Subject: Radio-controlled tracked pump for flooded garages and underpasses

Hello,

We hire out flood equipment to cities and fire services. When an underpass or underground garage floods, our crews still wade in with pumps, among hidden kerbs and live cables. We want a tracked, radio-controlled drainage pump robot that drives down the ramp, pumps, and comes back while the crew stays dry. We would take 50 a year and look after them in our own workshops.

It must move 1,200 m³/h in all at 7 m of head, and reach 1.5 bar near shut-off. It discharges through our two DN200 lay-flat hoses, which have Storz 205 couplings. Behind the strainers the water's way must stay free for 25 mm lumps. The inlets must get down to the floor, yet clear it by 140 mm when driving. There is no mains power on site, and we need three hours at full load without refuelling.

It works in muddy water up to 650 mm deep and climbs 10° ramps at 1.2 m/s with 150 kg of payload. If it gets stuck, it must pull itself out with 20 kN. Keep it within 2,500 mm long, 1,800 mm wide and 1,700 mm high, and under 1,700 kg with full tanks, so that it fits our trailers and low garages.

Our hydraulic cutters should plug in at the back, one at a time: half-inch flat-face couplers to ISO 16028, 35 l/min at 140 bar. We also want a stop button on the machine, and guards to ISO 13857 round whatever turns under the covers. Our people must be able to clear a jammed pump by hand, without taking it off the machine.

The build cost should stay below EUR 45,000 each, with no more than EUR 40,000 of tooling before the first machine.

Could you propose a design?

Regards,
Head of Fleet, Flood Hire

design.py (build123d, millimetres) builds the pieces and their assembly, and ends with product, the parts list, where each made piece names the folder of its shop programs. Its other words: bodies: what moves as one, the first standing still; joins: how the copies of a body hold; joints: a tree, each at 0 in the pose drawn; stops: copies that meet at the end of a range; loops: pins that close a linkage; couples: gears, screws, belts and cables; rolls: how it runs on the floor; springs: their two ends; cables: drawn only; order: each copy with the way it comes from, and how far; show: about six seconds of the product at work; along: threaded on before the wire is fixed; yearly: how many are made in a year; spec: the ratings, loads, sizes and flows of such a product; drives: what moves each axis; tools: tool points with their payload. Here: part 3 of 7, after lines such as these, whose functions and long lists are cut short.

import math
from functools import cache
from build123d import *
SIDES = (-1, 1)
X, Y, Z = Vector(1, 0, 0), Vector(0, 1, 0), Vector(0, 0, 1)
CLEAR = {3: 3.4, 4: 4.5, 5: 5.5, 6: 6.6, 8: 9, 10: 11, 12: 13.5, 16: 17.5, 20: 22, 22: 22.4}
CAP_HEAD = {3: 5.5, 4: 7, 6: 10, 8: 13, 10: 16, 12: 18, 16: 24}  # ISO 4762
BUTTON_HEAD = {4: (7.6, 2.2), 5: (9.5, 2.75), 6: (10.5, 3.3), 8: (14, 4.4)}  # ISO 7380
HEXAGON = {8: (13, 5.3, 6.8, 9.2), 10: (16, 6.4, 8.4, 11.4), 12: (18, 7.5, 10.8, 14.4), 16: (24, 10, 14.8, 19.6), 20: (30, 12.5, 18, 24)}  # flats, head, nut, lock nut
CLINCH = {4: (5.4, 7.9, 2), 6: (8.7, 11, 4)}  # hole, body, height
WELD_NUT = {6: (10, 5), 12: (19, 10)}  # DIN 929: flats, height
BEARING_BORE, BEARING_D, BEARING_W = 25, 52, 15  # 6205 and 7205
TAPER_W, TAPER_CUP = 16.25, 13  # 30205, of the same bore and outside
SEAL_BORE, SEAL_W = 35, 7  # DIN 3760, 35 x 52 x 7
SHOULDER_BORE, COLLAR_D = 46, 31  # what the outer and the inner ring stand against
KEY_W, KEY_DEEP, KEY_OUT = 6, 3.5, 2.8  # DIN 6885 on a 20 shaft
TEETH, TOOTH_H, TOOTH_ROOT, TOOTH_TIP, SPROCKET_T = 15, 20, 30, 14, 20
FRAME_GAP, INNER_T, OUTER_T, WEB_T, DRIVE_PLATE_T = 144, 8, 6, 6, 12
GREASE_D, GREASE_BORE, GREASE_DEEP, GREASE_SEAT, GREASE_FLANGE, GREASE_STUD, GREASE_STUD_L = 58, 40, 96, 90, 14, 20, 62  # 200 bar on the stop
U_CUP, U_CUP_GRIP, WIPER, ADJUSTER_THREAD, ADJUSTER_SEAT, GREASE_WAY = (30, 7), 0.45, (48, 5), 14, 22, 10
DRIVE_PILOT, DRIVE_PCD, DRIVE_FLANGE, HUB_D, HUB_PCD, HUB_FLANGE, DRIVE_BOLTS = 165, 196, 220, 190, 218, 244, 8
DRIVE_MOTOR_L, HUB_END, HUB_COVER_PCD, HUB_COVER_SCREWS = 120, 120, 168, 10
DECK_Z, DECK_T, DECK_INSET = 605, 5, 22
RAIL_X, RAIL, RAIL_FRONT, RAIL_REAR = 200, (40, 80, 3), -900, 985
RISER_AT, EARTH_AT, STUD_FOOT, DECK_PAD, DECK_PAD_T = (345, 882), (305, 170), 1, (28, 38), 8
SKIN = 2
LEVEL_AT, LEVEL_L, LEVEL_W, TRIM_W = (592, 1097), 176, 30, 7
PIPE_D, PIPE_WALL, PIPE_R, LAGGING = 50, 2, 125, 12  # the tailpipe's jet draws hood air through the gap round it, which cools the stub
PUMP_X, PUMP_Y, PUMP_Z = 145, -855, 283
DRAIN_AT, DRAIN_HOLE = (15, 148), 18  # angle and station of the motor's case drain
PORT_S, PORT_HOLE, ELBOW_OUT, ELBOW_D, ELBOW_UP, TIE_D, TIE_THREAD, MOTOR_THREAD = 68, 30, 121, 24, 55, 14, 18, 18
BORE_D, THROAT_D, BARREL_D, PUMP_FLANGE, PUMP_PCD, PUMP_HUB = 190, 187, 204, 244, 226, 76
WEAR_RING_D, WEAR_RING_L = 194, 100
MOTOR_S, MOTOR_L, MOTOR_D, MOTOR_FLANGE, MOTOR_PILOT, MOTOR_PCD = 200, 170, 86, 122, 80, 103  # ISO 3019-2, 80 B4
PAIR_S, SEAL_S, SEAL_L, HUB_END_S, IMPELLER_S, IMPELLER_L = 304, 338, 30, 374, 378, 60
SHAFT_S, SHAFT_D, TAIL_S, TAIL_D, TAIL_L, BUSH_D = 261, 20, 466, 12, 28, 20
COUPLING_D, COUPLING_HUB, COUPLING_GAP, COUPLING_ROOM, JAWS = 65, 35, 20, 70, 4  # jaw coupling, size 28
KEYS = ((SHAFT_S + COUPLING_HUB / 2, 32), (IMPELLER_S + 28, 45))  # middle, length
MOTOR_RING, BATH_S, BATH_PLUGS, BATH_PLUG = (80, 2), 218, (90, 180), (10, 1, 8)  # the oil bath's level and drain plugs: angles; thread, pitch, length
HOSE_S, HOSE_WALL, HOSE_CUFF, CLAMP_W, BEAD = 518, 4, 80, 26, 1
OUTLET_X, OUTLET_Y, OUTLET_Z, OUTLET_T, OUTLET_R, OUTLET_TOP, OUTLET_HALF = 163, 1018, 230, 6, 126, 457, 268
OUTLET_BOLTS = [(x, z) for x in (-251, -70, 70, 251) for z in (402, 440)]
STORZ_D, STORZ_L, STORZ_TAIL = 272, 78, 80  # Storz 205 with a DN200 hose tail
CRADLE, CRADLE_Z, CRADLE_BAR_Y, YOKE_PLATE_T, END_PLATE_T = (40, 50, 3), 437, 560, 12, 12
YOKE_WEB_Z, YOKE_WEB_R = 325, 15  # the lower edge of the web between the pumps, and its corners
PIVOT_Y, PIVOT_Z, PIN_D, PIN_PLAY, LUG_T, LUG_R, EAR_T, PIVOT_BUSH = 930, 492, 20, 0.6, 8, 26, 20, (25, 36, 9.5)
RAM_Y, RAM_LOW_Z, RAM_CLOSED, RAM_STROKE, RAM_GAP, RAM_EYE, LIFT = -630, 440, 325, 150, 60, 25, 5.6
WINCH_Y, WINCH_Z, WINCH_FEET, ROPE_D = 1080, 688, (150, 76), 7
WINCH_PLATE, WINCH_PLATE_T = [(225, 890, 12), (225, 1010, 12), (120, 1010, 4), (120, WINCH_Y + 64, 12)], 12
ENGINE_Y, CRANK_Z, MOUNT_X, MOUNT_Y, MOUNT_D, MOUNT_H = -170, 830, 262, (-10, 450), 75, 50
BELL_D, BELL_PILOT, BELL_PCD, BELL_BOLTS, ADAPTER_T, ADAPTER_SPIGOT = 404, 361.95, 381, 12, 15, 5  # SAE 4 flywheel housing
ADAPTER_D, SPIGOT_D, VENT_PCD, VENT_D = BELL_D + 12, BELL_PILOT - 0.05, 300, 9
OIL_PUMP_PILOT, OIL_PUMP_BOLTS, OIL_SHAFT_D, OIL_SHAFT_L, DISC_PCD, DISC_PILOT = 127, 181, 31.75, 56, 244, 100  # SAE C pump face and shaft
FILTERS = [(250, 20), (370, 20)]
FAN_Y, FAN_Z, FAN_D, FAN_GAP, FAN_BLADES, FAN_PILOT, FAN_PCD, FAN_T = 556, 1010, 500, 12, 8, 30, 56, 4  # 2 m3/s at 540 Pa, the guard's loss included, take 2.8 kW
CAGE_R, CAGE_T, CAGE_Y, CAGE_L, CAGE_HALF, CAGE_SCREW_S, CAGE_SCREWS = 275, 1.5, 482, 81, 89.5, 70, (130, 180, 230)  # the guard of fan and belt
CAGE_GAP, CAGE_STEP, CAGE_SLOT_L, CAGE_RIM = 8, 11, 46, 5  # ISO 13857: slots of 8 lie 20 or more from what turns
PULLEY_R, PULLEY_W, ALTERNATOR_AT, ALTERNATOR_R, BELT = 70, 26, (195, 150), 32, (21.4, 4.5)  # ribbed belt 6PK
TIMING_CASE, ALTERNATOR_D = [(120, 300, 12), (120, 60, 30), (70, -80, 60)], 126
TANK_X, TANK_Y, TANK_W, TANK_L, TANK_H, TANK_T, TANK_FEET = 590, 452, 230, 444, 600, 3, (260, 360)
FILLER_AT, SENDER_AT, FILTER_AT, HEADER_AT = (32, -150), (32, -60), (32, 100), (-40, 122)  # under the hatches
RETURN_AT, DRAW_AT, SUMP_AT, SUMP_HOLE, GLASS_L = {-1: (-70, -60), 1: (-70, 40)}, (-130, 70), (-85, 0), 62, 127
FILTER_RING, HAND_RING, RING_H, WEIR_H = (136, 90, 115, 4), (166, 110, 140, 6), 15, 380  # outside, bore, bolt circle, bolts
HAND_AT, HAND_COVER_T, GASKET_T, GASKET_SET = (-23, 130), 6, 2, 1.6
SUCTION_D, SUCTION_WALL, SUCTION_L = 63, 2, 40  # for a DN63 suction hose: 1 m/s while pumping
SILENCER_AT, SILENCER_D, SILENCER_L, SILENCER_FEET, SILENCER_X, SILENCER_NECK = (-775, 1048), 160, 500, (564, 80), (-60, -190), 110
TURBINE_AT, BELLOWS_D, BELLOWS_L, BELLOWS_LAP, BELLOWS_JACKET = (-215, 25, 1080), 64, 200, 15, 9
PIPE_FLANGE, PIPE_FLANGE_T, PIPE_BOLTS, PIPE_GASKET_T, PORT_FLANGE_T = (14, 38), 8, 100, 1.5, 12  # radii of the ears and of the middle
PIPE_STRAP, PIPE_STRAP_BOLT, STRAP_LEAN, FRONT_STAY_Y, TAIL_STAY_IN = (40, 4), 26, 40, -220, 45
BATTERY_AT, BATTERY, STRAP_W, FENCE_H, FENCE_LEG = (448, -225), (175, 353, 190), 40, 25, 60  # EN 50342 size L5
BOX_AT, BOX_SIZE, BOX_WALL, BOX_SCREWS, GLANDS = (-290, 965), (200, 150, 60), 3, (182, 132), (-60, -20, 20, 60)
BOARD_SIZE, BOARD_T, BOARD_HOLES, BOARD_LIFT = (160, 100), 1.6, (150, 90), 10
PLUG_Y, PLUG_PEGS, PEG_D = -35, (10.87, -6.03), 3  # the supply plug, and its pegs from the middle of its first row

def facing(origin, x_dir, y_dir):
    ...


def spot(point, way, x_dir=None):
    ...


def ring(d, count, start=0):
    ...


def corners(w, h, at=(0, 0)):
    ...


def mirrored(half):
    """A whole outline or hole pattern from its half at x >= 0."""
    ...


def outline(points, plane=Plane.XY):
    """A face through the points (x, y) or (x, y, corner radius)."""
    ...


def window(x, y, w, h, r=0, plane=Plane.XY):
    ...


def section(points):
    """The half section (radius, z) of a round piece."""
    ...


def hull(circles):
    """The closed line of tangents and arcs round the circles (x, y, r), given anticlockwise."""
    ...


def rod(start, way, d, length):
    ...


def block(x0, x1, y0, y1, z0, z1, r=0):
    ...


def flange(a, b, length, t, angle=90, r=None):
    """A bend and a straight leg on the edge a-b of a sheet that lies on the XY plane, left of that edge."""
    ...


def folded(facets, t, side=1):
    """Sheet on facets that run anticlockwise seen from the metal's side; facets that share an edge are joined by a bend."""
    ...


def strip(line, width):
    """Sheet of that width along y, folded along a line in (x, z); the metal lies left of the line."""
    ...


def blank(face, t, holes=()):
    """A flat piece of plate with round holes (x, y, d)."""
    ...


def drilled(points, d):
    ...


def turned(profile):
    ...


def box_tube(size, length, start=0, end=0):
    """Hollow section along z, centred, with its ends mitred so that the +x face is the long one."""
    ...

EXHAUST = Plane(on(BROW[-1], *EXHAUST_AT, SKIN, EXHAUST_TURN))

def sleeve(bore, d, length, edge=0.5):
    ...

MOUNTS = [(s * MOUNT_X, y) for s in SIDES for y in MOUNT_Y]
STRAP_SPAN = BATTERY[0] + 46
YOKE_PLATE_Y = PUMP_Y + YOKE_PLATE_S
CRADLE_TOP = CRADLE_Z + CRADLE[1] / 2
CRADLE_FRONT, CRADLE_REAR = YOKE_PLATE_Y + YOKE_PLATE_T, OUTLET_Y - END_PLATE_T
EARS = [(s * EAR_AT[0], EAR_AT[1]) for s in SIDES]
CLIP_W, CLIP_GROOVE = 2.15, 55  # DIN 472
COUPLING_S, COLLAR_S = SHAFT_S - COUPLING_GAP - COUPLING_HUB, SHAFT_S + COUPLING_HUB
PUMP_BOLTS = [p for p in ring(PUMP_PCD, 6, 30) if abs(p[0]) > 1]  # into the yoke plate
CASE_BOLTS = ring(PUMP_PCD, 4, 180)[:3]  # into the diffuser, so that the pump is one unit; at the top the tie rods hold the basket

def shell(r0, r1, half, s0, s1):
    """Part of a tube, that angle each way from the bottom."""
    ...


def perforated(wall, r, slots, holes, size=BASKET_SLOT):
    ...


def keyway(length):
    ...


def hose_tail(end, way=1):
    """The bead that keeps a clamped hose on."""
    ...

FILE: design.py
def make_wear_ring():
    """The blades' tips run in it. It is pressed wet with jointing compound, and is renewed when sand has opened their gap to 1.5."""
    bore, r = BORE_D / 2, (WEAR_RING_D + 0.08) / 2
    return turned([(bore, 0), (r, 0), (r, WEAR_RING_L - 1.5), (r - 0.5, WEAR_RING_L), (bore, WEAR_RING_L)])


def make_tail_bush():
    """Knurled outside; the water lubricates it."""
    return sleeve(TAIL_D + 0.3, BUSH_D + 0.06, TAIL_L)


def make_pump_shaft():
    """The seat ends in a long lead-in for the O-ring in the seal's sleeve."""
    r, seat, nut, end = SHAFT_D / 2 - 0.01, BEARING_BORE / 2, IMPELLER_S + IMPELLER_L - 2, TAIL_S + TAIL_L
    with BuildPart() as shaft:
        revolve(section([(0, SHAFT_S), (r - 1, SHAFT_S), (r, SHAFT_S + 1), (r, COLLAR_S), (COLLAR_D / 2, COLLAR_S),
                         (COLLAR_D / 2, PAIR_S), (seat, PAIR_S), (seat, IMPELLER_S - 5),
                         (seat - 1, IMPELLER_S - 2), (r, IMPELLER_S - 2), (r, nut - 2), (8, nut), (8, TAIL_S - 4), (TAIL_D / 2, TAIL_S - 2),
                         (TAIL_D / 2, end - 1), (TAIL_D / 2 - 1, end), (0, end)]), Axis.Z)
        with BuildSketch(Plane.YZ.offset(SHAFT_D / 2 - KEY_DEEP)):
            for station, length in KEYS:
                with Locations((0, station)):
                    SlotOverall(length, KEY_W, rotation=90)
        extrude(amount=KEY_W, mode=Mode.SUBTRACT)
    return shaft.part


# ---------------------------------------------------------------- Cradle


def make_yoke_plate():
    """Drawn in (x, z): both pumps are bolted into it. The web reaches below their upper screws, and bears their thrust and a strainer that lands alone."""
    with BuildSketch() as plate:
        with Locations((-PUMP_X, PUMP_Z), (PUMP_X, PUMP_Z)):
            Circle(PUMP_FLANGE / 2 + 3)
        add(outline(mirrored([(PUMP_X - 40, PUMP_Z + 105), (PUMP_X + 95, PUMP_Z), (PUMP_X + 95, CRADLE_TOP + 6, 10)])))
        add(outline(mirrored([(PUMP_X, YOKE_WEB_Z), (PUMP_X, CRADLE_TOP)])))
        fillet(plate.vertices().filter_by_position(Axis.Y, YOKE_WEB_Z - 1, YOKE_WEB_Z + 1).filter_by_position(Axis.X, -PUMP_X, PUMP_X), YOKE_WEB_R)
    holes = [(s * PUMP_X + x, PUMP_Z + z, d) for s in SIDES
             for x, z, d in [(0, 0, BARREL_D + 2 * BEAD + 0.6), *drilled(PUMP_BOLTS, 8), *drilled(CASE_BOLTS + EARS, CLEAR[8])]]
    return blank(plate.sketch, YOKE_PLATE_T, holes)


def make_cradle_rail():
    return box_tube(CRADLE, CRADLE_REAR - CRADLE_FRONT)


def make_cradle_bar():
    return box_tube(CRADLE, 2 * RAIL_X - CRADLE[0])


def outlet_face(inset=0):
    with BuildSketch() as plate:
        with Locations((0, OUTLET_Z)):
            SlotCenterToCenter(2 * OUTLET_X, 2 * (OUTLET_R - inset))
        add(outline(mirrored([(OUTLET_HALF - inset, OUTLET_Z), (OUTLET_HALF - inset, OUTLET_TOP - inset, 12)])))
    return plate.sketch


OUTLET_HOLES = [(s * OUTLET_X + x, OUTLET_Z + z, d) for s in SIDES
                for x, z, d in [(0, 0, BARREL_D + 2 * BEAD + 0.6), *drilled(ring(PUMP_PCD, 4, 45), CLEAR[8])]]


def make_end_plate():
    """It backs the outlet plate, and takes the pull of the hoses through the couplings' screws."""
    return blank(outlet_face(1), END_PLATE_T, OUTLET_HOLES + drilled(OUTLET_BOLTS, 10))


def make_pivot_ear():
    low = CRADLE_TOP - PIVOT_Z
    return blank(outline([(-42, low), (42, low), (LUG_R - 4, LUG_R, 24), (4 - LUG_R, LUG_R, 24)]), EAR_T, [(0, 0, PIVOT_BUSH[0])])


def make_pivot_bush():
    d, collar, length = PIVOT_BUSH
    out, r = (RAIL[0] - EAR_T) / 2 - 0.8, PIN_D / 2 + 0.04
    return turned([(r, -length), (d / 2 - 0.5, -length), (d / 2 + 0.025, 1 - length), (d / 2 + 0.025, 0),
                   (collar / 2, 0), (collar / 2, out), (r + 0.5, out), (r, out - 0.5)])


def make_ram_lug():
    root = YOKE_PLATE_Y - RAM_Y
    return blank(outline([(root, -50), (root, LUG_R - 2), (-LUG_R, LUG_R - 2, 22), (-LUG_R, -LUG_R, 22)]), LUG_T, [(0, 0, PIN_D + 0.2)])


def make_ram_spacer():
    return sleeve(PIN_D + 0.4, 32, (RAM_GAP - RAM_EYE) / 2 - 0.8)


def pin_grip(gap):
    return gap + 2 * LUG_T + PIN_PLAY


def make_pin(gap):
    """The nut locks a washer on its shoulder, clear of the lug; z = 0 is under the head."""
    grip, r = pin_grip(gap), PIN_D / 2 - 0.02
    return turned([(0, 6), (14, 6), (15, 5), (15, 0), (r, 0), (r, 2 - grip), (8, -grip), (8, -grip - 25), (6.5, -grip - 26.5), (0, -grip - 26.5)])


def make_outlet_plate():
    return blank(outlet_face(), OUTLET_T, OUTLET_HOLES + drilled(OUTLET_BOLTS, CLEAR[10]))


# ---------------------------------------------------------------- Guard of the fan and the belt, in two halves, drawn about the fan's axis

CAGE_SLOTS = [(180 + math.degrees(k * CAGE_STEP / CAGE_R), CAGE_RIM + CAGE_SLOT_L / 2) for k in range(-38, 39)]
CAGE_HOLES = [(angle, CAGE_SCREW_S, CLEAR[6]) for angle in CAGE_SCREWS]


def make_guard_band():
    """It laps over the ring of the cooler's shroud."""
    return perforated(shell(CAGE_R, CAGE_R + CAGE_T, CAGE_HALF, 0, CAGE_L), CAGE_R + CAGE_T, CAGE_SLOTS, CAGE_HOLES, (CAGE_SLOT_L, CAGE_GAP))


def make_guard_front(side):
    """Drawn in (x, z). It closes up to the timing case and the alternator, and leaves the engine room to move on its mounts."""
    r, down = CAGE_R + CAGE_T, CRANK_Z - FAN_Z
    with BuildSketch() as engine_front:
        add(Pos(0, down) * outline(mirrored(TIMING_CASE)))
        SlotCenterPoint((ALTERNATOR_AT[0] / 2, ALTERNATOR_AT[1] + down), (ALTERNATOR_AT[0], ALTERNATOR_AT[1] + down), ALTERNATOR_D)
        offset(amount=CAGE_GAP)
    with BuildSketch() as front:
        Circle(r)
        add(window(side * (r + r * math.cos(math.radians(CAGE_HALF))), 0, 2 * r, 2 * r + 2), mode=Mode.INTERSECT)
        add(engine_front.sketch, mode=Mode.SUBTRACT)
    slots = []
    for z in range(-23 * CAGE_STEP, 24 * CAGE_STEP, CAGE_STEP):
        taken = engine_front.sketch & window(side * r / 2, z, r, CAGE_GAP + 2 * CAGE_RIM)
        start = math.ceil(taken.bounding_box().size.X if taken else CAGE_RIM) + CAGE_RIM
        room = math.floor(math.sqrt((CAGE_R - CAGE_RIM) ** 2 - (abs(z) + CAGE_GAP / 2) ** 2)) - start
        count, web = math.ceil(room / (2 * CAGE_SLOT_L)) * (room > 2 * CAGE_GAP), CAGE_STEP - CAGE_GAP
        slots += [window(side * (start + (k + 0.5) * (room + web) / count - web / 2), z, (room + web) / count - web, CAGE_GAP) for k in range(count)]
    return blank(front.face().cut(*slots), CAGE_T)


# ---------------------------------------------------------------- Exhaust, drawn where it lies
# The bellows takes up the engine's shake and the pipes' growth. Behind it all stands on the chassis, on straps that give as the pipes grow.

TURBINE_OUT = Vector(TURBINE_AT)
SILENCER_IN, SILENCER_OUT = (Vector(x, SILENCER_AT[0] + SILENCER_NECK, TURBINE_OUT.Z) for x in SILENCER_X)
PIPE_JOINTS = [spot(TURBINE_OUT, -Y, Z), spot(SILENCER_IN, Y, Z), spot(SILENCER_OUT, Y, Z)]
FLANGE_BACK = PIPE_GASKET_T + PIPE_FLANGE_T
PIPE_SOCKET = PIPE_GASKET_T + PIPE_FLANGE_T / 2
FRONT_PIPE = [TURBINE_OUT - Y * (FLANGE_BACK + BELLOWS_L - BELLOWS_LAP), TURBINE_OUT - Y * 330, SILENCER_IN + Y * 135, SILENCER_IN + Y * PIPE_SOCKET]
TAILPIPE = [SILENCER_OUT + Y * PIPE_SOCKET, SILENCER_OUT + Y * 140, EXHAUST.offset(-170).origin, EXHAUST.offset(-6).origin]


def pipe(path, bore, d):
    with BuildPart() as tube:
        with BuildLine():
            FilletPolyline(*path, radius=PIPE_R)
        with BuildSketch(Plane(path[0], z_dir=path[1] - path[0])):
            Circle(d / 2)
            Circle(bore / 2, mode=Mode.SUBTRACT)
        sweep()
    return tube.part


def make_exhaust_pipe(path):
    return pipe(path, PIPE_D - 2 * PIPE_WALL, PIPE_D)


def pipe_oval():
    ear, waist = PIPE_FLANGE
    return Face(Wire(hull([(PIPE_BOLTS / 2, 0, ear), (0, 0, waist), (-PIPE_BOLTS / 2, 0, ear), (0, 0, waist)])))


def make_pipe_flange(t=PIPE_FLANGE_T):
    return blank(pipe_oval(), t, [(0, 0, PIPE_D + 0.4), *drilled(ring(PIPE_BOLTS, 2), CLEAR[8])])


def pipe_strap(face):
    """A strap that stands on y = 0, with its foot folded up along z."""
    w, t = PIPE_STRAP
    with BuildPart() as strap:
        add(blank(face, t))
        add(flange((-w / 2, 2.5 * t), (w / 2, 2.5 * t), PIPE_STRAP_BOLT + 14 - 2.5 * t, t, -90, 1.5 * t))
        with Locations(spot((0, t, PIPE_STRAP_BOLT), Y)):
            Hole(CLEAR[8] / 2 + 0.5, t)
    return strap.part


def make_front_stay():
    (w, t), high = PIPE_STRAP, TURBINE_OUT.Z - DECK_Z
    edge = [(w / 2, 2.5 * t), (w / 2, w), (STRAP_LEAN + w / 2, high - 2 * w), (STRAP_LEAN + w / 2, high - 10)]
    edge += [(x - w, z) for x, z in reversed(edge)]
    return pipe_strap(outline(edge).cut(Pos(STRAP_LEAN, high) * Face(Wire.make_circle(PIPE_D / 2))))


def make_tail_stay():
    (w, t), rise = PIPE_STRAP, math.asin(EXHAUST.z_dir.Z)
    high = EXHAUST.offset(-TAIL_STAY_IN).origin.Z - PIPE_D / 2 / math.cos(rise) - DECK_Z
    return pipe_strap(outline([(-w / 2, 2.5 * t), (w / 2, 2.5 * t), *((s * w / 2, high + s * w / 2 * math.tan(rise)) for s in (1, -1))]))


def make_pipe_lagging(path, ends, plane, stay):
    """It stops so far short of each end of its pipe, and is slit round the stay."""
    first, last = (a + (b - a).normalized() * short for (a, b), short in zip((path[:2], path[:-3:-1]), ends))
    with BuildPart() as lagging:
        add(pipe([first, *path[1:-1], last], PIPE_D, PIPE_D + 2 * LAGGING))
        add(plane.location * stay, mode=Mode.SUBTRACT)
    return lagging.part


# ---------------------------------------------------------------- Tanks, drawn about the middle of the floor's underside; +x is outboard

GLASS_Y, GLASS_Z = LEVEL_AT[0] - TANK_Y, LEVEL_AT[1] - DECK_Z
TANK_TOP = TANK_H + TANK_T
BOSS_D, BOSS_L, BOSS_THREAD = 48, 16, 33  # M33 x 2 ports, ISO 9974
BOSS_HOLE, SUCTION_HOLE = BOSS_THREAD + 2, SUCTION_D - 2 * SUCTION_WALL
LID_PORTS = {s: [FILLER_AT, RETURN_AT[s], SENDER_AT] for s in SIDES}
HAND_WALL = facing((HAND_AT[0], -TANK_L / 2, HAND_AT[1]), X, Z)
STRAP_HALF, STRAP_TOE = BATTERY[0] / 2 + 4, 13


def make_tank_wall(port=0, hand_hole=0):
    """One long and one short wall: the outer has the level glass, an inner one the suction port of that diameter."""
    side = -1 if port else 1
    x, y = side * (TANK_W / 2 - TANK_T), side * (TANK_L / 2 - TANK_T)
    with BuildPart() as wall:
        add(folded([[(*a, TANK_T), (*b, TANK_T), (*b, TANK_H), (*a, TANK_H)] for a, b in (((x, -y), (x, y)), ((x, y), (-x, y)))], TANK_T))
        if side > 0:
            with Locations(*[spot((TANK_W / 2, GLASS_Y, GLASS_Z + k * GLASS_L / 2), X) for k in SIDES]):
                Hole(CLEAR[12] / 2, TANK_T)
        else:
            with Locations(spot((-TANK_W / 2, *DRAW_AT), -X)):
                Hole(port / 2, TANK_T)
        if hand_hole:
            with Locations(HAND_WALL):
                Hole(hand_hole / 2, TANK_T)
    return wall.part


def make_tank_floor():
    return blank(window(0, 0, TANK_FEET[0] + 26, TANK_L + 10, 6), TANK_T, [(*SUMP_AT, BOSS_HOLE), *drilled(corners(*TANK_FEET), CLEAR[8])])


def make_tank_lid(side):
    holes = drilled(LID_PORTS[side], BOSS_HOLE) + drilled([FILTER_AT] * (side > 0), FILTER_RING[1])
    return blank(window(0, 0, TANK_W - TANK_T, TANK_L - TANK_T, 4), TANK_T, holes)


def make_tank_weir():
    """The return oil rises over it and sheds its air before it is drawn again; the notch lets both sides drain."""
    half, notch = TANK_W / 2 - TANK_T, SUMP_AT[0] + BOSS_HOLE / 2
    return blank(outline([(notch, 0), (half, 0), (half, WEIR_H), (-half, WEIR_H), (-half, 20), (notch, 20, 5)]), TANK_T)


def ring_bolts(size):
    return ring(size[2], size[3], 180 / size[3])


def bolted_disc(size, t, hole, bore=True):
    return blank(Face(Wire.make_circle(size[0] / 2)), t, drilled(ring_bolts(size), hole) + [(0, 0, size[1])] * bore)


def make_tank_ring(size):
    """Welded on all round; the wall closes its tapped holes."""
    return bolted_disc(size, RING_H, 8)


def make_hand_gasket():
    return bolted_disc(HAND_RING, GASKET_T, CLEAR[8])


def make_hand_cover():
    return bolted_disc(HAND_RING, HAND_COVER_T, CLEAR[8], False)


def make_tank_boss():
    return sleeve(BOSS_THREAD, BOSS_D, BOSS_L, 1)


def make_suction_stub():
    r, bore = SUCTION_D / 2, SUCTION_D / 2 - SUCTION_WALL
    return turned([(bore, 0), (r, 0), (r, SUCTION_L - 8), (r + BEAD, SUCTION_L - 8), (r + BEAD, SUCTION_L - 5), (r - 0.5, SUCTION_L), (bore, SUCTION_L)])


def make_battery_strap():
    w, h, foot = STRAP_HALF, BATTERY[2], STRAP_SPAN / 2 + STRAP_TOE
    with BuildPart() as strap:
        add(strip([(-foot, 0), (-w, 0), (-w, h), (w, h), (w, 0), (foot, 0)], STRAP_W))
        with Locations(*[(s * STRAP_SPAN / 2, 0, SKIN) for s in SIDES]):
            Hole(CLEAR[8] / 2, SKIN)
    return strap.part


def make_battery_fence():
    """It stands round one end of the battery; y = 0 is that end."""
    w = BATTERY[0] / 2 + 0.3
    line = [(-w, -FENCE_LEG), (-w, 0), (w, 0), (w, -FENCE_LEG)]
    with BuildPart() as fence:
        add(folded([[(*a, 0), (*a, FENCE_H), (*b, FENCE_H), (*b, 0)] for a, b in zip(line, line[1:])], SKIN))
    return fence.part


def make_controller_board():
    pegs = [(GLANDS[1] + s * PLUG_PEGS[0], PLUG_Y + PLUG_PEGS[1]) for s in SIDES]
    return blank(window(0, 0, *BOARD_SIZE), BOARD_T, drilled(corners(*BOARD_HOLES), 3.2) + drilled(pegs, PEG_D))


# ---------------------------------------------------------------- Standard parts


def shank(d, length):
    return [(0, -length), (d / 2 - 0.6, -length), (d / 2, 0.6 - length), (d / 2, 0)]


def hexagon(flats, z0, z1):
    return Solid.extrude(outline(ring(flats / math.cos(math.pi / 6), 6), Plane.XY.offset(z0)), Z * (z1 - z0))


def make_cap_screw(d, length):
    r = CAP_HEAD[d] / 2
    with BuildPart() as screw:
        revolve(section(shank(d, length) + [(r, 0), (r, 0.9 * d), (r - 0.1 * d, d), (0, d)]), Axis.Z)
        add(hexagon(0.8 * d, d / 2, d), mode=Mode.SUBTRACT)
    return screw.part


def make_button_screw(d, length):
    r, h = BUTTON_HEAD[d][0] / 2, BUTTON_HEAD[d][1]
    with BuildPart() as screw:
        revolve(section(shank(d, length) + [(r, 0), (r, 0.15 * h), (0.9 * r, 0.4 * h), (0.44 * r, h), (0, h)]), Axis.Z)
        add(hexagon(0.6 * d, 0.3 * h, h), mode=Mode.SUBTRACT)
    return screw.part

def make_tapping_screw(d, length):
    r, h = 0.95 * d, 0.83 * d
    with BuildPart() as screw:
        revolve(section([(0, -length), (0.1 * d, -length), (d / 2, 0.8 * d - length), (d / 2, 0), (r, 0), (r, 0.58 * h), (0.67 * r, h), (0, h)]), Axis.Z)
        add([block(-r / 2, r / 2, -0.5, 0.5, 0.46 * h, h).rotate(Axis.Z, turn) for turn in (0, 90)], mode=Mode.SUBTRACT)
    return screw.part


def make_countersunk_screw(d, length):
    with BuildPart() as screw:
        revolve(section(shank(d, length)[:-1] + [(d / 2, -0.62 * d), (1.12 * d, 0), (0, 0)]), Axis.Z)
        add(hexagon(0.6 * d, -0.45 * d, 0), mode=Mode.SUBTRACT)
    return screw.part


def make_bolt(d, length):
    with BuildPart() as bolt:
        revolve(section(shank(d, length) + [(0, 0)]), Axis.Z)
        add(hexagon(HEXAGON[d][0], 0, HEXAGON[d][1]))
    return bolt.part


def make_lock_nut(d):
    flats, _, height, whole = HEXAGON[d]
    with BuildPart() as nut:
        add(hexagon(flats, 0, height))
        revolve(section([(0, height), (0.47 * flats, height), (0.4 * flats, whole), (0, whole)]), Axis.Z)
        Hole(d / 2)
    return nut.part


def make_clinch_nut(d):
    hole, body, height = CLINCH[d]
    return turned([(d / 2, -0.9), (hole / 2, -0.9), (hole / 2, 0), (body / 2, 0), (body / 2, height), (d / 2, height)])


def make_panel_nut(d, flats, height):
    with BuildPart() as nut:
        add(hexagon(flats, 0, height))
        Hole(d / 2)
    return nut.part


def make_washer(bore=17, d=30, t=3):
    return turned([(bore / 2, 0), (d / 2, 0), (d / 2, t), (bore / 2, t)])


def make_weld_nut(d):
    return make_panel_nut(d, *WELD_NUT[d])


def make_weld_stud():
    return turned([(0, 0), (4.5, 0), (4.5, STUD_FOOT), (4, STUD_FOOT), (4, 19.4), (3.4, 20), (0, 20)])


def make_bath_plug():
    with BuildPart() as plug:
        revolve(section(shank(BATH_PLUG[0], BATH_PLUG[2]) + [(0, 0)]), Axis.Z)
        add(hexagon(5, -4, 0), mode=Mode.SUBTRACT)
    return plug.part


def make_bearing_inner():
    return turned([(BEARING_BORE / 2, 0), (16.8, 0), (16.8, BEARING_W), (BEARING_BORE / 2, BEARING_W)])


def make_bearing_outer():
    r, w = BEARING_D / 2, BEARING_W
    return turned([(16.85, 0.3), (22, 0.3), (22, 0), (r, 0), (r, w), (22, w), (22, w - 0.3), (16.85, w - 0.3)])


def make_taper_cup():
    return turned([(20.4, 0), (BEARING_D / 2, 0), (BEARING_D / 2, TAPER_CUP), (23.6, TAPER_CUP)])


def make_taper_cone():
    """With its rollers and cage, drawn as one ring; z = 0 is the cup's back."""
    front = TAPER_W - BEARING_W
    return turned([(BEARING_BORE / 2, front), (20.65, front), (23.55, TAPER_CUP), (23.55, TAPER_W - 1.5),
                   (19, TAPER_W - 1.5), (19, TAPER_W), (BEARING_BORE / 2, TAPER_W)])


def make_u_cup():
    """Its heel lies on z = 0 and its lips face the grease. It is drawn free: stretched on its groove, and squeezed 0.9 of 5.9."""
    r, big, h = U_CUP[0] / 2 - U_CUP_GRIP, GREASE_BORE / 2 + U_CUP_GRIP, U_CUP[1]
    return turned([(r, 0), (big - 0.6, 0), (big, h - 2.5), (big, h - 1), (big - 1.2, h), (big - 2.4, 3), (r + 2.4, 3), (r + 1.2, h), (r, h - 1)])


def make_wiper():
    r, (d, h) = GREASE_BORE / 2, WIPER
    return turned([(r + 1, 0), (d / 2, 0), (d / 2, h), (r + 1.5, h), (r + 1.5, h - 2), (r - 0.03, h), (r - 0.03, h - 1), (r + 1, 2)])


def make_shaft_seal():
    r, big = SEAL_BORE / 2, BEARING_D / 2
    return turned([(r + 1.5, 0), (big - 0.6, 0), (big, 0.7), (big, SEAL_W), (big - 2, SEAL_W), (big - 2.4, 2),
                   (r + 2.5, 2), (r + 2.5, 6.6), (r + 1.6, 6.6), (r, 5), (r + 1.5, 2)])


def make_circlip():
    with BuildPart() as clip:
        revolve(section([(23, 0), (CLIP_GROOVE / 2 - 0.05, 0), (CLIP_GROOVE / 2 - 0.05, 2), (23, 2)]), Axis.Z, 335)
    return clip.part


def make_o_ring(bore, cord):
    with BuildPart() as o_ring:
        Torus((bore + cord) / 2, cord / 2)
    return o_ring.part


def make_key(length):
    with BuildPart() as key:
        with BuildSketch():
            SlotOverall(length, KEY_W)
        extrude(amount=KEY_W)
    return key.part


def make_grease_valve():
    """It is filled at its nipple, through a check valve; a turn of the small hexagon, which can't come out, bleeds the grease sideways."""
    with BuildPart() as valve:
        revolve(section(shank(ADJUSTER_THREAD, 12) + [(2.4, 0), (2.4, 27), (3.2, 28.5), (2, 31), (0, 31)]), Axis.Z)
        add([hexagon(17, 0, 14), hexagon(11, 14, 22)])
    return valve.part


GREASE_NIPPLE_D = 6  # thread, major diameter
GREASE_NIPPLE_DEEP = 5.5  # length of the thread
GREASE_NIPPLE_AF = 7  # hexagon, across flats
GREASE_NIPPLE_BODY = 3  # height of the hexagon
GREASE_NIPPLE_ANGLE = 0  # the head's lean from the thread's axis
GREASE_NIPPLE_Z = 3  # height at which the head's axis leaves the thread's
GREASE_NIPPLE_OUT = 0  # along the head's axis to its foot
GREASE_NIPPLE_HEAD = 6.5  # diameter of the head's bead, which the coupler grips


def make_grease_nipple_nipple():
    lean = math.radians(GREASE_NIPPLE_ANGLE)
    along = (math.sin(lean), 0, math.cos(lean))
    with BuildPart() as nipple:
        Cylinder(GREASE_NIPPLE_D / 2, GREASE_NIPPLE_DEEP, align=(Align.CENTER, Align.CENTER, Align.MAX))
        chamfer(nipple.edges().group_by(Axis.Z)[0], 0.6)
        with BuildSketch():
            RegularPolygon(GREASE_NIPPLE_AF / 2, 6, major_radius=False, rotation=30)  # a flat faces +x
        extrude(amount=GREASE_NIPPLE_BODY)
        with BuildSketch(Plane(origin=(0, 0, GREASE_NIPPLE_Z), x_dir=(along[2], 0, -along[0]), z_dir=(0, -1, 0))):  # half the head
            f = GREASE_NIPPLE_OUT
            Polygon((0, 0), (3, 0), (3, f), (2.45, f + 1.4), (2.45, f + 2.8), (GREASE_NIPPLE_HEAD / 2, f + 3.8), (GREASE_NIPPLE_HEAD / 2, f + 4.9), (1.6, f + 7.5), (0, f + 7.5), align=None)
        revolve(axis=Axis((0, 0, GREASE_NIPPLE_Z), along))
        with Locations(Plane(origin=(0, 0, GREASE_NIPPLE_Z), x_dir=(along[2], 0, -along[0]), z_dir=along).offset(GREASE_NIPPLE_OUT + 7.5)):
            Cylinder(1, 1, mode=Mode.SUBTRACT)
            with Locations((0, 0, -0.9)):
                Sphere(0.9)  # the ball that closes it
        with Locations((0, 0, -GREASE_NIPPLE_DEEP)):
            Cylinder(1.25, GREASE_NIPPLE_DEEP + GREASE_NIPPLE_Z, align=(Align.CENTER, Align.CENTER, Align.MIN), mode=Mode.SUBTRACT)
    return nipple.part


def make_gland():
    with BuildPart() as gland:
        revolve(section([(5, -8), (8, -8), (8, 0), (7.6, 5.5), (10.6, 5.5), (10.6, 20), (7.6, 25), (5, 25)]), Axis.Z)
        add(hexagon(19, 0, 3.5).cut(rod((0, 0, 0), Z, 10, 4)))
    return gland.part


# ---------------------------------------------------------------- Bought units


def unit(solids, hollows=(), taps=()):
    """A bought unit from its outer solids, its hollows and its tapped holes (d, point, inward, depth)."""
    with BuildPart() as piece:
        add(list(solids))
        if hollows or taps:
            add([*hollows, *(rod(at, way, d, depth) for d, at, way, depth in taps)], mode=Mode.SUBTRACT)
    return piece.part


def spun(profile, at=Location()):
    return at * Solid.revolve(section(profile), 360, Axis.Z)


def sunk_head(at, d):
    """The hollows that show a flush socket screw or plug: the gap round its head, and its socket."""
    return [spun([(d / 2, -4), (d / 2 + 1, -4), (d / 2 + 1, 0), (d / 2, 0)], at), at * hexagon(min(d / 2, 8), -4, 0)]


# Travel drive: z runs outward from the inner plate's outer face
HUB_SEAT = FRAME_GAP / 2 - SPROCKET_T / 2
DRIVE_TAPS = [(12, (x, y, 0), Z, 18) for x, y in ring(DRIVE_PCD, DRIVE_BOLTS)]
HUB_TAPS = [(12, (x, y, HUB_SEAT), -Z, 18) for x, y in ring(HUB_PCD, DRIVE_BOLTS)]
DRIVE_PORTS = [(x, 40, -DRIVE_MOTOR_L + 22) for x in (-24, 24)]
DRIVE_BLOCK = 52  # half the width of its valve block


def make_drive_case():
    back, pilot = -DRIVE_MOTOR_L, DRIVE_PILOT / 2
    case = spun([(0, back + 45), (pilot - 10, back + 45), (pilot - 4, -20), (pilot, -16), (pilot, 0),
                 (DRIVE_FLANGE / 2, 0), (DRIVE_FLANGE / 2, 18), (60, 18), (60, 120), (0, 120)])
    valve = block(-DRIVE_BLOCK, DRIVE_BLOCK, -44, 28, back, back + 46, 4)
    return unit([case, valve, *(rod(p, -Y, 24, 14) for p in DRIVE_PORTS)], taps=DRIVE_TAPS)


def make_drive_hub():
    """A ring of screws holds its end cover, which has two oil plugs and a centre plug."""
    r, end = HUB_D / 2 - 0.05, FRAME_GAP / 2 + HUB_END
    hub = spun([(60.05, 18.5), (86, 18.5), (86, HUB_SEAT - 18), (HUB_FLANGE / 2, HUB_SEAT - 18), (HUB_FLANGE / 2, HUB_SEAT),
                (r, HUB_SEAT), (r, HUB_SEAT + 24), (r - 2, HUB_SEAT + 28), (r - 2, end - 8), (r - 4, end - 8),
                (r - 4, end - 3), (r - 8, end), (0, end), (0, 120.5), (60.05, 120.5)])
    heads = [*drilled(ring(HUB_COVER_PCD, HUB_COVER_SCREWS, 18), 10), *drilled(ring(130, 2, 70), 22), (0, 0, 14)]
    return unit([hub], [hollow for x, y, d in heads for hollow in sunk_head(Pos(x, y, end), d)], HUB_TAPS)


# Pump motor, in the pump's stations
MOTOR_PORTS = [(16, (s * MOTOR_D / 2, 0, PORT_S), X * -s, 16) for s in SIDES]
PORT_PITCH = 1.5  # M16 x 1.5 ports, ISO 6149
DRAIN_WAY = Y.rotate(Axis.Z, DRAIN_AT[0])
MOTOR_DRAIN = Z * DRAIN_AT[1] + DRAIN_WAY * (MOTOR_D / 2 + 8)
UNION_THREAD, UNION_D, UNION_L = (10, 8, 1), 14, 70  # M10 x 1
MOTOR_COLLAR = 25


def make_pump_motor():
    back, r = MOTOR_S - MOTOR_L, MOTOR_D / 2
    case = spun([(0, back), (r - 8, back), (r, back + 8), (r, MOTOR_S - 12), (MOTOR_FLANGE / 2, MOTOR_S - 12),
                 (MOTOR_FLANGE / 2, MOTOR_S), (MOTOR_PILOT / 2 - 0.03, MOTOR_S),
                 (MOTOR_PILOT / 2 - 0.03, MOTOR_S + 5), (MOTOR_COLLAR / 2 + 0.05, MOTOR_S + 5), (MOTOR_COLLAR / 2 + 0.05, back + 120),
                 (28.1, back + 120), (28.1, back + 60), (0, back + 60)])
    return unit([case, rod(MOTOR_DRAIN, -DRAIN_WAY, 16, 12)], [rod((x, y, MOTOR_S), -Z, CLEAR[8], 12) for x, y in ring(MOTOR_PCD, 4, 45)],
                [*MOTOR_PORTS, (UNION_THREAD[0], MOTOR_DRAIN, -DRAIN_WAY, 10)])


def make_motor_shaft():
    start, key = MOTOR_S - MOTOR_L + 60.1, KEYS[0][1]
    return unit([rod(Z * start, Z, 56, 59.8), rod(Z * start, Z, MOTOR_COLLAR, COUPLING_S - start), rod(Z * COUPLING_S, Z, SHAFT_D - 0.02, key + 2),
                 block(5, SHAFT_D / 2 + KEY_W - KEY_DEEP, 0.02 - KEY_W / 2, KEY_W / 2 - 0.02, COUPLING_S + 1, COUPLING_S + 1 + key)])


def jaws(count, start, angle, z0, z1):
    """Sectors of that angle, evenly round the coupling's rim."""
    jaw = Solid.revolve(section([(15, z0), (COUPLING_D / 2, z0), (COUPLING_D / 2, z1), (15, z1)]), angle, Axis.Z)
    return [jaw.rotate(Axis.Z, start - angle / 2 + 360 * k / count) for k in range(count)]


def make_coupling_hub():
    """The two hubs are caught between the shafts' shoulders, with the spider between them."""
    claws = jaws(JAWS, 90 / JAWS, 26, COUPLING_HUB, COUPLING_HUB + COUPLING_GAP - 2.5)
    return unit([sleeve(SHAFT_D, COUPLING_D, COUPLING_HUB), *claws], [keyway(COUPLING_HUB)])


def make_coupling_spider():
    return unit([sleeve(SHAFT_D + 3, 30, COUPLING_GAP), *jaws(2 * JAWS, 0, 180 / JAWS - 26, 2.5, COUPLING_GAP - 2.5)])


SEAL_RING = (22, 6, 24)  # radius and stations of the rings that turn inside the seal's case


def make_pump_seal():
    """The cartridge's case; z = 0 lies on the housing's shoulder."""
    big, small, (r, z0, z1) = BEARING_D / 2 + 0.04, COLLAR_D / 2 + 0.05, SEAL_RING
    return turned([(small, 0), (big - 0.6, 0), (big, 1.5), (big, SEAL_L), (small, SEAL_L), (small, z1), (r, z1), (r, z0), (small, z0)])


def make_seal_sleeve():
    """The cartridge's turning part, clamped between bearing and impeller."""
    start, end, (r, z0, z1) = PAIR_S + 2 * BEARING_W - SEAL_S, IMPELLER_S - SEAL_S, SEAL_RING
    bore, out = BEARING_BORE / 2 + 0.025, COLLAR_D / 2
    return turned([(bore + 0.5, start), (out, start), (out, z0 + 0.05), (r - 0.1, z0 + 0.05), (r - 0.1, z1 - 0.05), (out, z1 - 0.05),
                   (out, end), (bore, end), (bore, start + 1.5)])


def make_motor_elbow():
    """A long elbow; z runs out from the port and x points up."""
    reach = ELBOW_OUT - MOTOR_D / 2
    return unit([rod(Z * -12, Z, 16, 12), rod((0, 0, 0), Z, ELBOW_D - 4, reach),
                 block(-12, 12, -12, 12, reach - 12, reach + 12, 3), rod(Z * reach, X, 18, ELBOW_UP),
                 spot(Z * reach, X) * hexagon(ELBOW_D, 26, 42)], [rod(Z * -12, Z, 10, reach + 12), rod(Z * reach, X, 10, ELBOW_UP)])


def make_drain_union():
    """It reaches out through the basket, so that the drain hose never lies on the hole's edge; z runs out from the port."""
    d, length, _ = UNION_THREAD
    return unit([rod((0, 0, 0), -Z, d, length), rod((0, 0, 0), Z, UNION_D, UNION_L), hexagon(17, UNION_L - 12, UNION_L)], [rod(Z * -length, Z, 5, length + UNION_L)])


HOSE_ENDS = [(PUMP_X, PUMP_Y + HOSE_S, PUMP_Z), (OUTLET_X, OUTLET_Y - END_PLATE_T - 12, OUTLET_Z)]
HOSE_DROP = math.degrees(math.atan2(OUTLET_X - PUMP_X, PUMP_Z - OUTLET_Z))


def make_discharge_hose():
    """It runs along z and steps aside along -y between its two cuffs."""
    length, step = HOSE_ENDS[1][1] - HOSE_ENDS[0][1], math.hypot(OUTLET_X - PUMP_X, PUMP_Z - OUTLET_Z)
    run = length - 2 * HOSE_CUFF - 20
    stations = [(0, 0), *((step * (1 - math.cos(math.pi * k / 6)) / 2, HOSE_CUFF + 10 + run * k / 6) for k in range(7)), (step, length)]
    with BuildPart() as hose:
        for d, mode in ((BARREL_D + 2 * HOSE_WALL, Mode.ADD), (BARREL_D, Mode.SUBTRACT)):
            add(Solid.make_loft([Wire.make_circle(d / 2, Plane((0, -y, z))) for y, z in stations], True), mode=mode)
    return hose.part


def make_hose_clamp():
    r = BARREL_D / 2 + HOSE_WALL
    lugs = [rod((r + 8, y, 0), Z, 15, CLAMP_W) for y in (-22, 22)]
    return unit([spun([(r - 0.3, 0), (r + 1.5, 0), (r + 1.5, CLAMP_W), (r - 0.3, CLAMP_W)]), *lugs,
                 *(block(r - 2, r + 8, y - 6, y + 6, 0, CLAMP_W) for y in (-22, 22)),
                 rod((r + 9, -36, CLAMP_W / 2), Y, 8, 84)], [rod((0, 0, 0), Z, 2 * r - 0.6, CLAMP_W)])


STORZ_TAPS = [(8, (x, y, 0), Z, 18) for x, y in ring(PUMP_PCD, 4, 45)]


def make_storz():
    """z = 0 is its flange on the outlet plate; three hooked lugs stand on its face."""
    r, bore, end = STORZ_D / 2, BORE_D / 2, STORZ_L
    body = spun([(bore, -STORZ_TAIL), *hose_tail(-STORZ_TAIL, -1), (BARREL_D / 2, 0), (PUMP_FLANGE / 2, 0), (PUMP_FLANGE / 2, 20), (r - 20, 24), (r - 20, 36),
                 (r - 4, 42), (r, 48), (r, end - 3), (r - 3, end), (r - 8, end), (r - 8, end - 12),
                 (r - 22, end - 12), (r - 22, end), (bore + 12, end), (bore + 12, end - 5),
                 (bore + 5, end - 5), (bore + 5, end - 26), (bore, end - 30)])
    hook = section([(r - 20, end - 13), (r - 11, end - 13), (r - 11, end + 9), (r - 5, end + 9), (r - 5, end + 16), (r - 20, end + 16)])
    return unit([body, *(Solid.revolve(hook, 24, Axis.Z).rotate(Axis.Z, 25 + 120 * k) for k in range(3))], taps=STORZ_TAPS)


def make_storz_gasket():
    return turned([(BORE_D / 2 + 5.5, STORZ_L - 5), (BORE_D / 2 + 12, STORZ_L - 5), (BORE_D / 2 + 12, STORZ_L + 2), (BORE_D / 2 + 7, STORZ_L + 2)])


# Lift ram: z runs from the barrel's pin toward the rod's; the pins lie along x
RAM_PORTS = [(x, -46, 215) for x in (-12, 12)]


def ram_eye(z, way):
    return [rod((-RAM_EYE / 2, 0, z), X, 40, RAM_EYE), block(-RAM_EYE / 2, RAM_EYE / 2, -12, 12, *sorted((z, z + way * 25)))]


def make_ram_barrel():
    hollows = [rod(Z * 42, Z, 40, RAM_STROKE + 32), rod(Z * 200, Z, 25.1, 100), rod(X * -20, X, PIN_D + 0.1, 40)]
    return unit([rod(Z * 24, Z, 50, RAM_CLOSED - 60), *ram_eye(0, 1), block(-23, 23, -38, -16, 195, 250, 2),
                 rod((0, -28, 46), Z, 10, 150), *(rod(p, Y, 19, 10) for p in RAM_PORTS)], hollows)


def make_ram_rod():
    return unit([rod(Z * 42, Z, 39.9, 32), rod(Z * 42, Z, 25, RAM_CLOSED - 64), *ram_eye(RAM_CLOSED, -1)], [rod((-20, 0, RAM_CLOSED), X, PIN_D + 0.1, 40)])


# Winch, about the middle of its drum
WINCH_BASE = DECK_Z + WINCH_PLATE_T - WINCH_Z
WINCH_TAPS = [(10, (x, y, WINCH_BASE), Z, 20) for x, y in corners(*WINCH_FEET)]
DRUM_HALF = WINCH_FEET[0] / 2 - 13


def make_winch_body():
    x0, x1 = DRUM_HALF, DRUM_HALF + 26
    cheeks = [s for a, b in ((-x1, -x0), (x0, x1)) for s in (rod(X * a, X, 126, b - a), block(a, b, -52, 52, WINCH_BASE, 0), block(a, b, -50, 50, 0, 60, 8))]
    gearbox = spun([(0, 0), (61, 0), (61, 52), (58, 56), (54, 90), (40, 106), (0, 106)], spot(X * -x1, -X))
    motor = spun([(0, 0), (52, 0), (52, 78), (56, 80), (56, 104), (44, 128), (0, 128)], spot(X * x1, X))
    ribs = [block(*ends, -2.5, 2.5, 40, 58).rotate(Axis.X, 30 * k) for ends in ((-x1 - 96, -x1 - 58), (x1 + 84, x1 + 110)) for k in range(12)]
    clutch = [rod((-x1 - 32, 0, 55), Z, 22, 24), block(-x1 - 76, -x1 - 6, -10, 10, 76, 88, 4)]
    bars = [rod((-x0, y, 51), X, 12, 2 * x0) for y in (-39, 39)]
    heads = [*((s * (x1 - 2), y, 51) for s in SIDES for y in (-39, 39)), *((x1 + 125, 0, z) for z in (-36, 36))]
    screws = [spot(p, X * math.copysign(1, p[0])) * make_cap_screw(6, 2) for p in heads]
    grooves = [block(x - 1.5, x + 1.5, -half, half, s * z - 1.5, s * z + 1.5) for x in (-x1 - 106, x1 + 128) for s in SIDES for z, half in ((14, 32), (22, 26))]
    return unit([*cheeks, gearbox, motor, *ribs, *clutch, *bars, *screws], [rod(X * (-x1 + 6), X, 40.1, 2 * x1 - 12), *grooves], WINCH_TAPS)


def make_winch_drum():
    half = DRUM_HALF - 0.5
    side = [(26, 56), (56, 56), (56, half), (20, half), (20, half + 18), (0, half + 18)]
    return unit([spun([(r, -z) for r, z in reversed(side)] + side, spot((0, 0, 0), X))])


def make_winch_rope():
    turns = [p for k in range(16) for p in ((45.5, ROPE_D * k - 56), (48, ROPE_D * k - 54), (48, ROPE_D * k - 51))]
    return unit([spun([(26, -56), *turns, (45.5, 56), (26, 56)], spot((0, 0, 0), X))])


def port_flange(at):
    """The two-bolt flange of an exhaust port."""
    return at * Solid.extrude(pipe_oval(), Z * -PORT_FLANGE_T)


def port_taps(at):
    return [(8, (at * Pos(x, y)).position, -Plane(at).z_dir, PORT_FLANGE_T) for x, y in ring(PIPE_BOLTS, 2)]


# Engine, about the middle of its flywheel housing's face
FOOT_Z = DECK_Z + MOUNT_H - CRANK_Z
BELL_TAPS = [(10, (x, 0, z), Y, 24) for x, z in ring(BELL_PCD, BELL_BOLTS, 15)]
FILTER_TAPS = [(20, (-195, y, z), Z, 18) for y, z in ((y, 110 + z) for y, z in FILTERS)]
ENGINE_PORTS = dict(air=(210, 390, 330), solenoid=(-175, 465, 75), water_out=(-125, 590, 400),
                    water_in=(-145, 590, 0), fill=(-150, 590, 70), fuel=(-240, 250, 145), leak=(-175, 500, 100),
                    starter=(185, 330, -30), alternator=(205, 515, 150), earth=(130, 270, 60), loom=(-140, 170, 150), start=(-140, 170, 125))
TURBINE = Pos(0, -ENGINE_Y, -CRANK_Z) * PIPE_JOINTS[0]
FLYWHEEL_Y, ENGINE_L, STUB_SHAFT = 44, 670, (20, 50)
PULLEY_Y = ENGINE_L + 0.5
PULLEYS = [(0, 0, PULLEY_R), (*ALTERNATOR_AT, ALTERNATOR_R), (0, FAN_Z - CRANK_Z, PULLEY_R)]  # crankshaft, alternator, fan


def make_engine():
    """Oil filler and dipstick lean toward the left door; a shield covers the exhaust manifold, and a blanket the turbine."""
    core = [rod((0, 0, 0), Y, BELL_D, 110), block(-130, 130, 100, 640, -95, 255, 14),
            block(-110, 110, 150, 610, -195, -80, 20), block(-115, 115, 115, 635, 250, 350, 10),
            block(-85, 85, 135, 615, 335, 415, 24), Solid.extrude(outline(mirrored(TIMING_CASE), Plane.XZ.offset(-ENGINE_L)), Y * -40)]
    ribs = [block(-138, 138, y - 6, y + 6, -80, 245) for y in (190, 300, 410, 520)]
    feet = [s for x, y in MOUNTS for s in (block(x - 38, x + 38, y - ENGINE_Y - 40, y - ENGINE_Y + 40, FOOT_Z, FOOT_Z + 12),
            Solid.extrude(outline([(math.copysign(u, x), v) for u, v in ((120, -10), (120, -90), (MOUNT_X - 38, FOOT_Z), (MOUNT_X - 22, FOOT_Z + 12))],
                                  Plane.XZ.offset(ENGINE_Y - y - 20)), Y * -40))]
    intake = [rod((170, 215, 330), Y, 62, 385), rod(ENGINE_PORTS["air"], -X, 56, 40), *(rod((100, y, 322), X, 40, 70) for y in (245, 355, 465, 575))]
    exhaust = [block(-198, -100, 210, 610, 272, 346, 16), port_flange(TURBINE), rod(TURBINE.position, Y, PIPE_D + 2 * LAGGING, 115),
               rod((-205, 282, 255), Y, 150, 66), rod((-205, 330, 255), Y, 60, 50), rod((-205, 375, 255), Y, 120, 40)]
    service = [spun([(0, 0), (20, 0), (20, 200), (28, 200), (28, 222), (0, 222)], spot((110, 165, 130), X + Z)),
               spun([(0, 0), (6, 0), (6, 250), (12, 254), (12, 280), (0, 280)], spot((110, 222, 60), X + Z))]
    (x, z), r = ALTERNATOR_AT, ALTERNATOR_D / 2
    alternator = [rod((x, ENGINE_L, z), -Y, ALTERNATOR_D, 155), block(120, 190, 560, 600, 120, 180), block(110, x, 636, 664, z - r + 1, z + r - 1)]
    extras = [rod((165, 100, -30), Y, 92, 230), *alternator,
              block(-175, -120, 450, 550, 60, 140, 8), block(-240, -120, 205, 415, 130, 160, 6),
              block(-105, -40, 562, 640, 340, 428, 12), *(rod(ENGINE_PORTS[port], X, 38, 40) for port in ("water_out", "water_in")),
              block(-140, -120, 140, 200, 110, 190), rod(ENGINE_PORTS["fill"], X, 20, 30)]
    hollows = [rod((0, 0, 0), Y, BELL_PILOT, 95), rod((0, 0, 0), Y, 60.1, ENGINE_L), *(rod((x, y - ENGINE_Y, FOOT_Z), Z, CLEAR[12], 12) for x, y in MOUNTS),
               *(rod((x, ENGINE_L, z), -Y, STUB_SHAFT[0] + 0.1, STUB_SHAFT[1]) for x, z, _ in PULLEYS[1:]), rod(TURBINE.position, Y, PIPE_D - 2 * PIPE_WALL, 100)]
    return unit(core + ribs + feet + intake + exhaust + service + extras, hollows, BELL_TAPS + FILTER_TAPS + port_taps(TURBINE))


FLYWHEEL_TAPS = [(10, (x, FLYWHEEL_Y, z), Y, 24) for x, z in ring(DISC_PCD, 6)]


def pulley_rim(r, start=0):
    """The belt's ribs are drawn smooth"""
    lip = (PULLEY_W - BELT[0]) / 2 - 0.3
    return [(r + rise, start + z) for rise, z in ((3, 0), (3, lip), (0, lip), (0, PULLEY_W - lip), (3, PULLEY_W - lip), (3, PULLEY_W))]


def make_crankshaft():
    profile = [(0, FLYWHEEL_Y + 20), (DISC_PILOT / 2, FLYWHEEL_Y + 20), (DISC_PILOT / 2, FLYWHEEL_Y), (165, FLYWHEEL_Y), (165, 94.5), (30, 94.5),
               (30, PULLEY_Y), *pulley_rim(PULLEY_R, PULLEY_Y), (0, PULLEY_Y + PULLEY_W)]
    return unit([spun(profile, spot((0, 0, 0), Y))], taps=FLYWHEEL_TAPS)


FAN_SEAT = FAN_Y - FAN_T / 2 - ENGINE_Y - PULLEY_Y
FAN_TAPS = [(8, (x, y, FAN_SEAT), -Z, 20) for x, y in ring(FAN_PCD, 4)]


def pulley(r, nose):
    d, length = STUB_SHAFT
    return spun([(0, -length), (d / 2, -length), (d / 2, 0), *pulley_rim(r), *nose])


def make_fan_pulley():
    pilot, end = FAN_PILOT / 2 - 0.03, FAN_SEAT + FAN_T + 2
    return unit([pulley(PULLEY_R, [(38, PULLEY_W), (38, FAN_SEAT), (pilot, FAN_SEAT), (pilot, end - 1), (pilot - 1, end), (0, end)])], taps=FAN_TAPS)


def make_alternator_pulley():
    return unit([pulley(ALTERNATOR_R, [(0, PULLEY_W)])])


def make_fan_belt():
    """Drawn in (x, z); the alternator swings out to tension it."""
    outside, inside = (Face(Wire(hull([(x, z, r + lift) for x, z, r in PULLEYS]))) for lift in (BELT[1], 0))
    return blank(outside.cut(inside), BELT[0])


def make_fan():
    """Its web lies on z = 0; the right-handed blades blow along z as the engine turns."""
    cuts = [Plane.YZ.offset(r).rotated((angle, 0, 0)) * window(0, 0, chord, t)
            for r, angle, chord, t in ((68, 38, 56, 6), (160, 25, 82, 4), (FAN_D / 2 - 5, 19, 100, 3))]
    vane = Pos(0, 0, FAN_T / 2) * Solid.make_loft([c.outer_wire() for c in cuts], True)
    hub = spun([(FAN_PILOT / 2, 0), (66, 0), (66, -18), (75, -18), (75, 22), (66, 22), (66, FAN_T), (FAN_PILOT / 2, FAN_T)])
    return unit([hub, *(vane.rotate(Axis.Z, 360 * k / FAN_BLADES) for k in range(FAN_BLADES))], [rod((x, y, 0), Z, CLEAR[8], FAN_T) for x, y in ring(FAN_PCD, 4)])


def make_filter():
    return unit([rod((0, 0, 0), Z, 20, 14), spun([(0, -140), (34, -140), (46, -128), (46, -8), (48, -8), (48, 0), (0, 0)])])


def make_drive_disc():
    """The flexible flywheel coupling: its spigot enters the flywheel's recess, and its keyed hub takes the pump's shaft."""
    bore, pilot = OIL_SHAFT_D / 2 + 0.02, DISC_PILOT / 2 - 0.015
    disc = spun([(bore, -8), (bore, FLYWHEEL_Y - 1.5), (bore + 1.5, FLYWHEEL_Y), (45, FLYWHEEL_Y), (45, 22), (100, 22), (100, 8), (132, 8), (132, 0),
                 (pilot, 0), (pilot, -7), (pilot - 1, -8)])
    return unit([disc], [block(0, 19.5, -4, 4, -8, FLYWHEEL_Y), *(rod((x, y, 0), Z, CLEAR[10], 8) for x, y in ring(DISC_PCD, 6))])


def make_adapter_plate(machined=True):
    """Its spigot enters the flywheel housing's pilot bore, and its own bore centres the pump. Four holes vent the coupling."""
    with BuildPart() as plate:
        with BuildSketch(Plane.XY.offset(-ADAPTER_SPIGOT)):
            Circle(ADAPTER_D / 2)
        extrude(amount=ADAPTER_SPIGOT + ADAPTER_T)
        for points, d in (([(0, 0)], OIL_PUMP_PILOT), (ring(BELL_PCD, BELL_BOLTS, 15), CLEAR[10]), (ring(OIL_PUMP_BOLTS, 2), 16),
                          (ring(VENT_PCD, 4, 45), VENT_D)):
            with Locations(*points):
                Hole(d / 2)
        if machined:
            r, rim = SPIGOT_D / 2, ADAPTER_D / 2
            revolve(section([(r - 1, -ADAPTER_SPIGOT), (r, 1 - ADAPTER_SPIGOT), (r, 0), (rim, 0), (rim, -ADAPTER_SPIGOT)]), Axis.Z, mode=Mode.SUBTRACT)
    return plate.part


# Hose fittings of size 30S, ISO 8434-1: z runs out from the tip of the unit's stud, and the hose leaves toward +x
HOSE_STUD, HOSE_STUD_L, HOSE_NUT, BENT_TUBE, BENT_R, FERRULE = 42, 18, (50, 14, 12), (30, 22), 45, (44, 50)
VALVE_ELBOW, PUMP_ELBOW = (83, 90), (47, 45)  # reach to the corner, angle


def hose_stud(at):
    return [at * hexagon(46, -HOSE_STUD_L - 14, -HOSE_STUD_L), at * rod((0, 0, 0), -Z, HOSE_STUD, HOSE_STUD_L)]


def ferrule_end(reach, angle):
    """Where the hose leaves the elbow."""
    return Pos(0, 0, reach) * Rot(0, angle, 0) * Pos(0, 0, BENT_R * math.tan(math.radians(angle) / 2) + 5 + FERRULE[1])
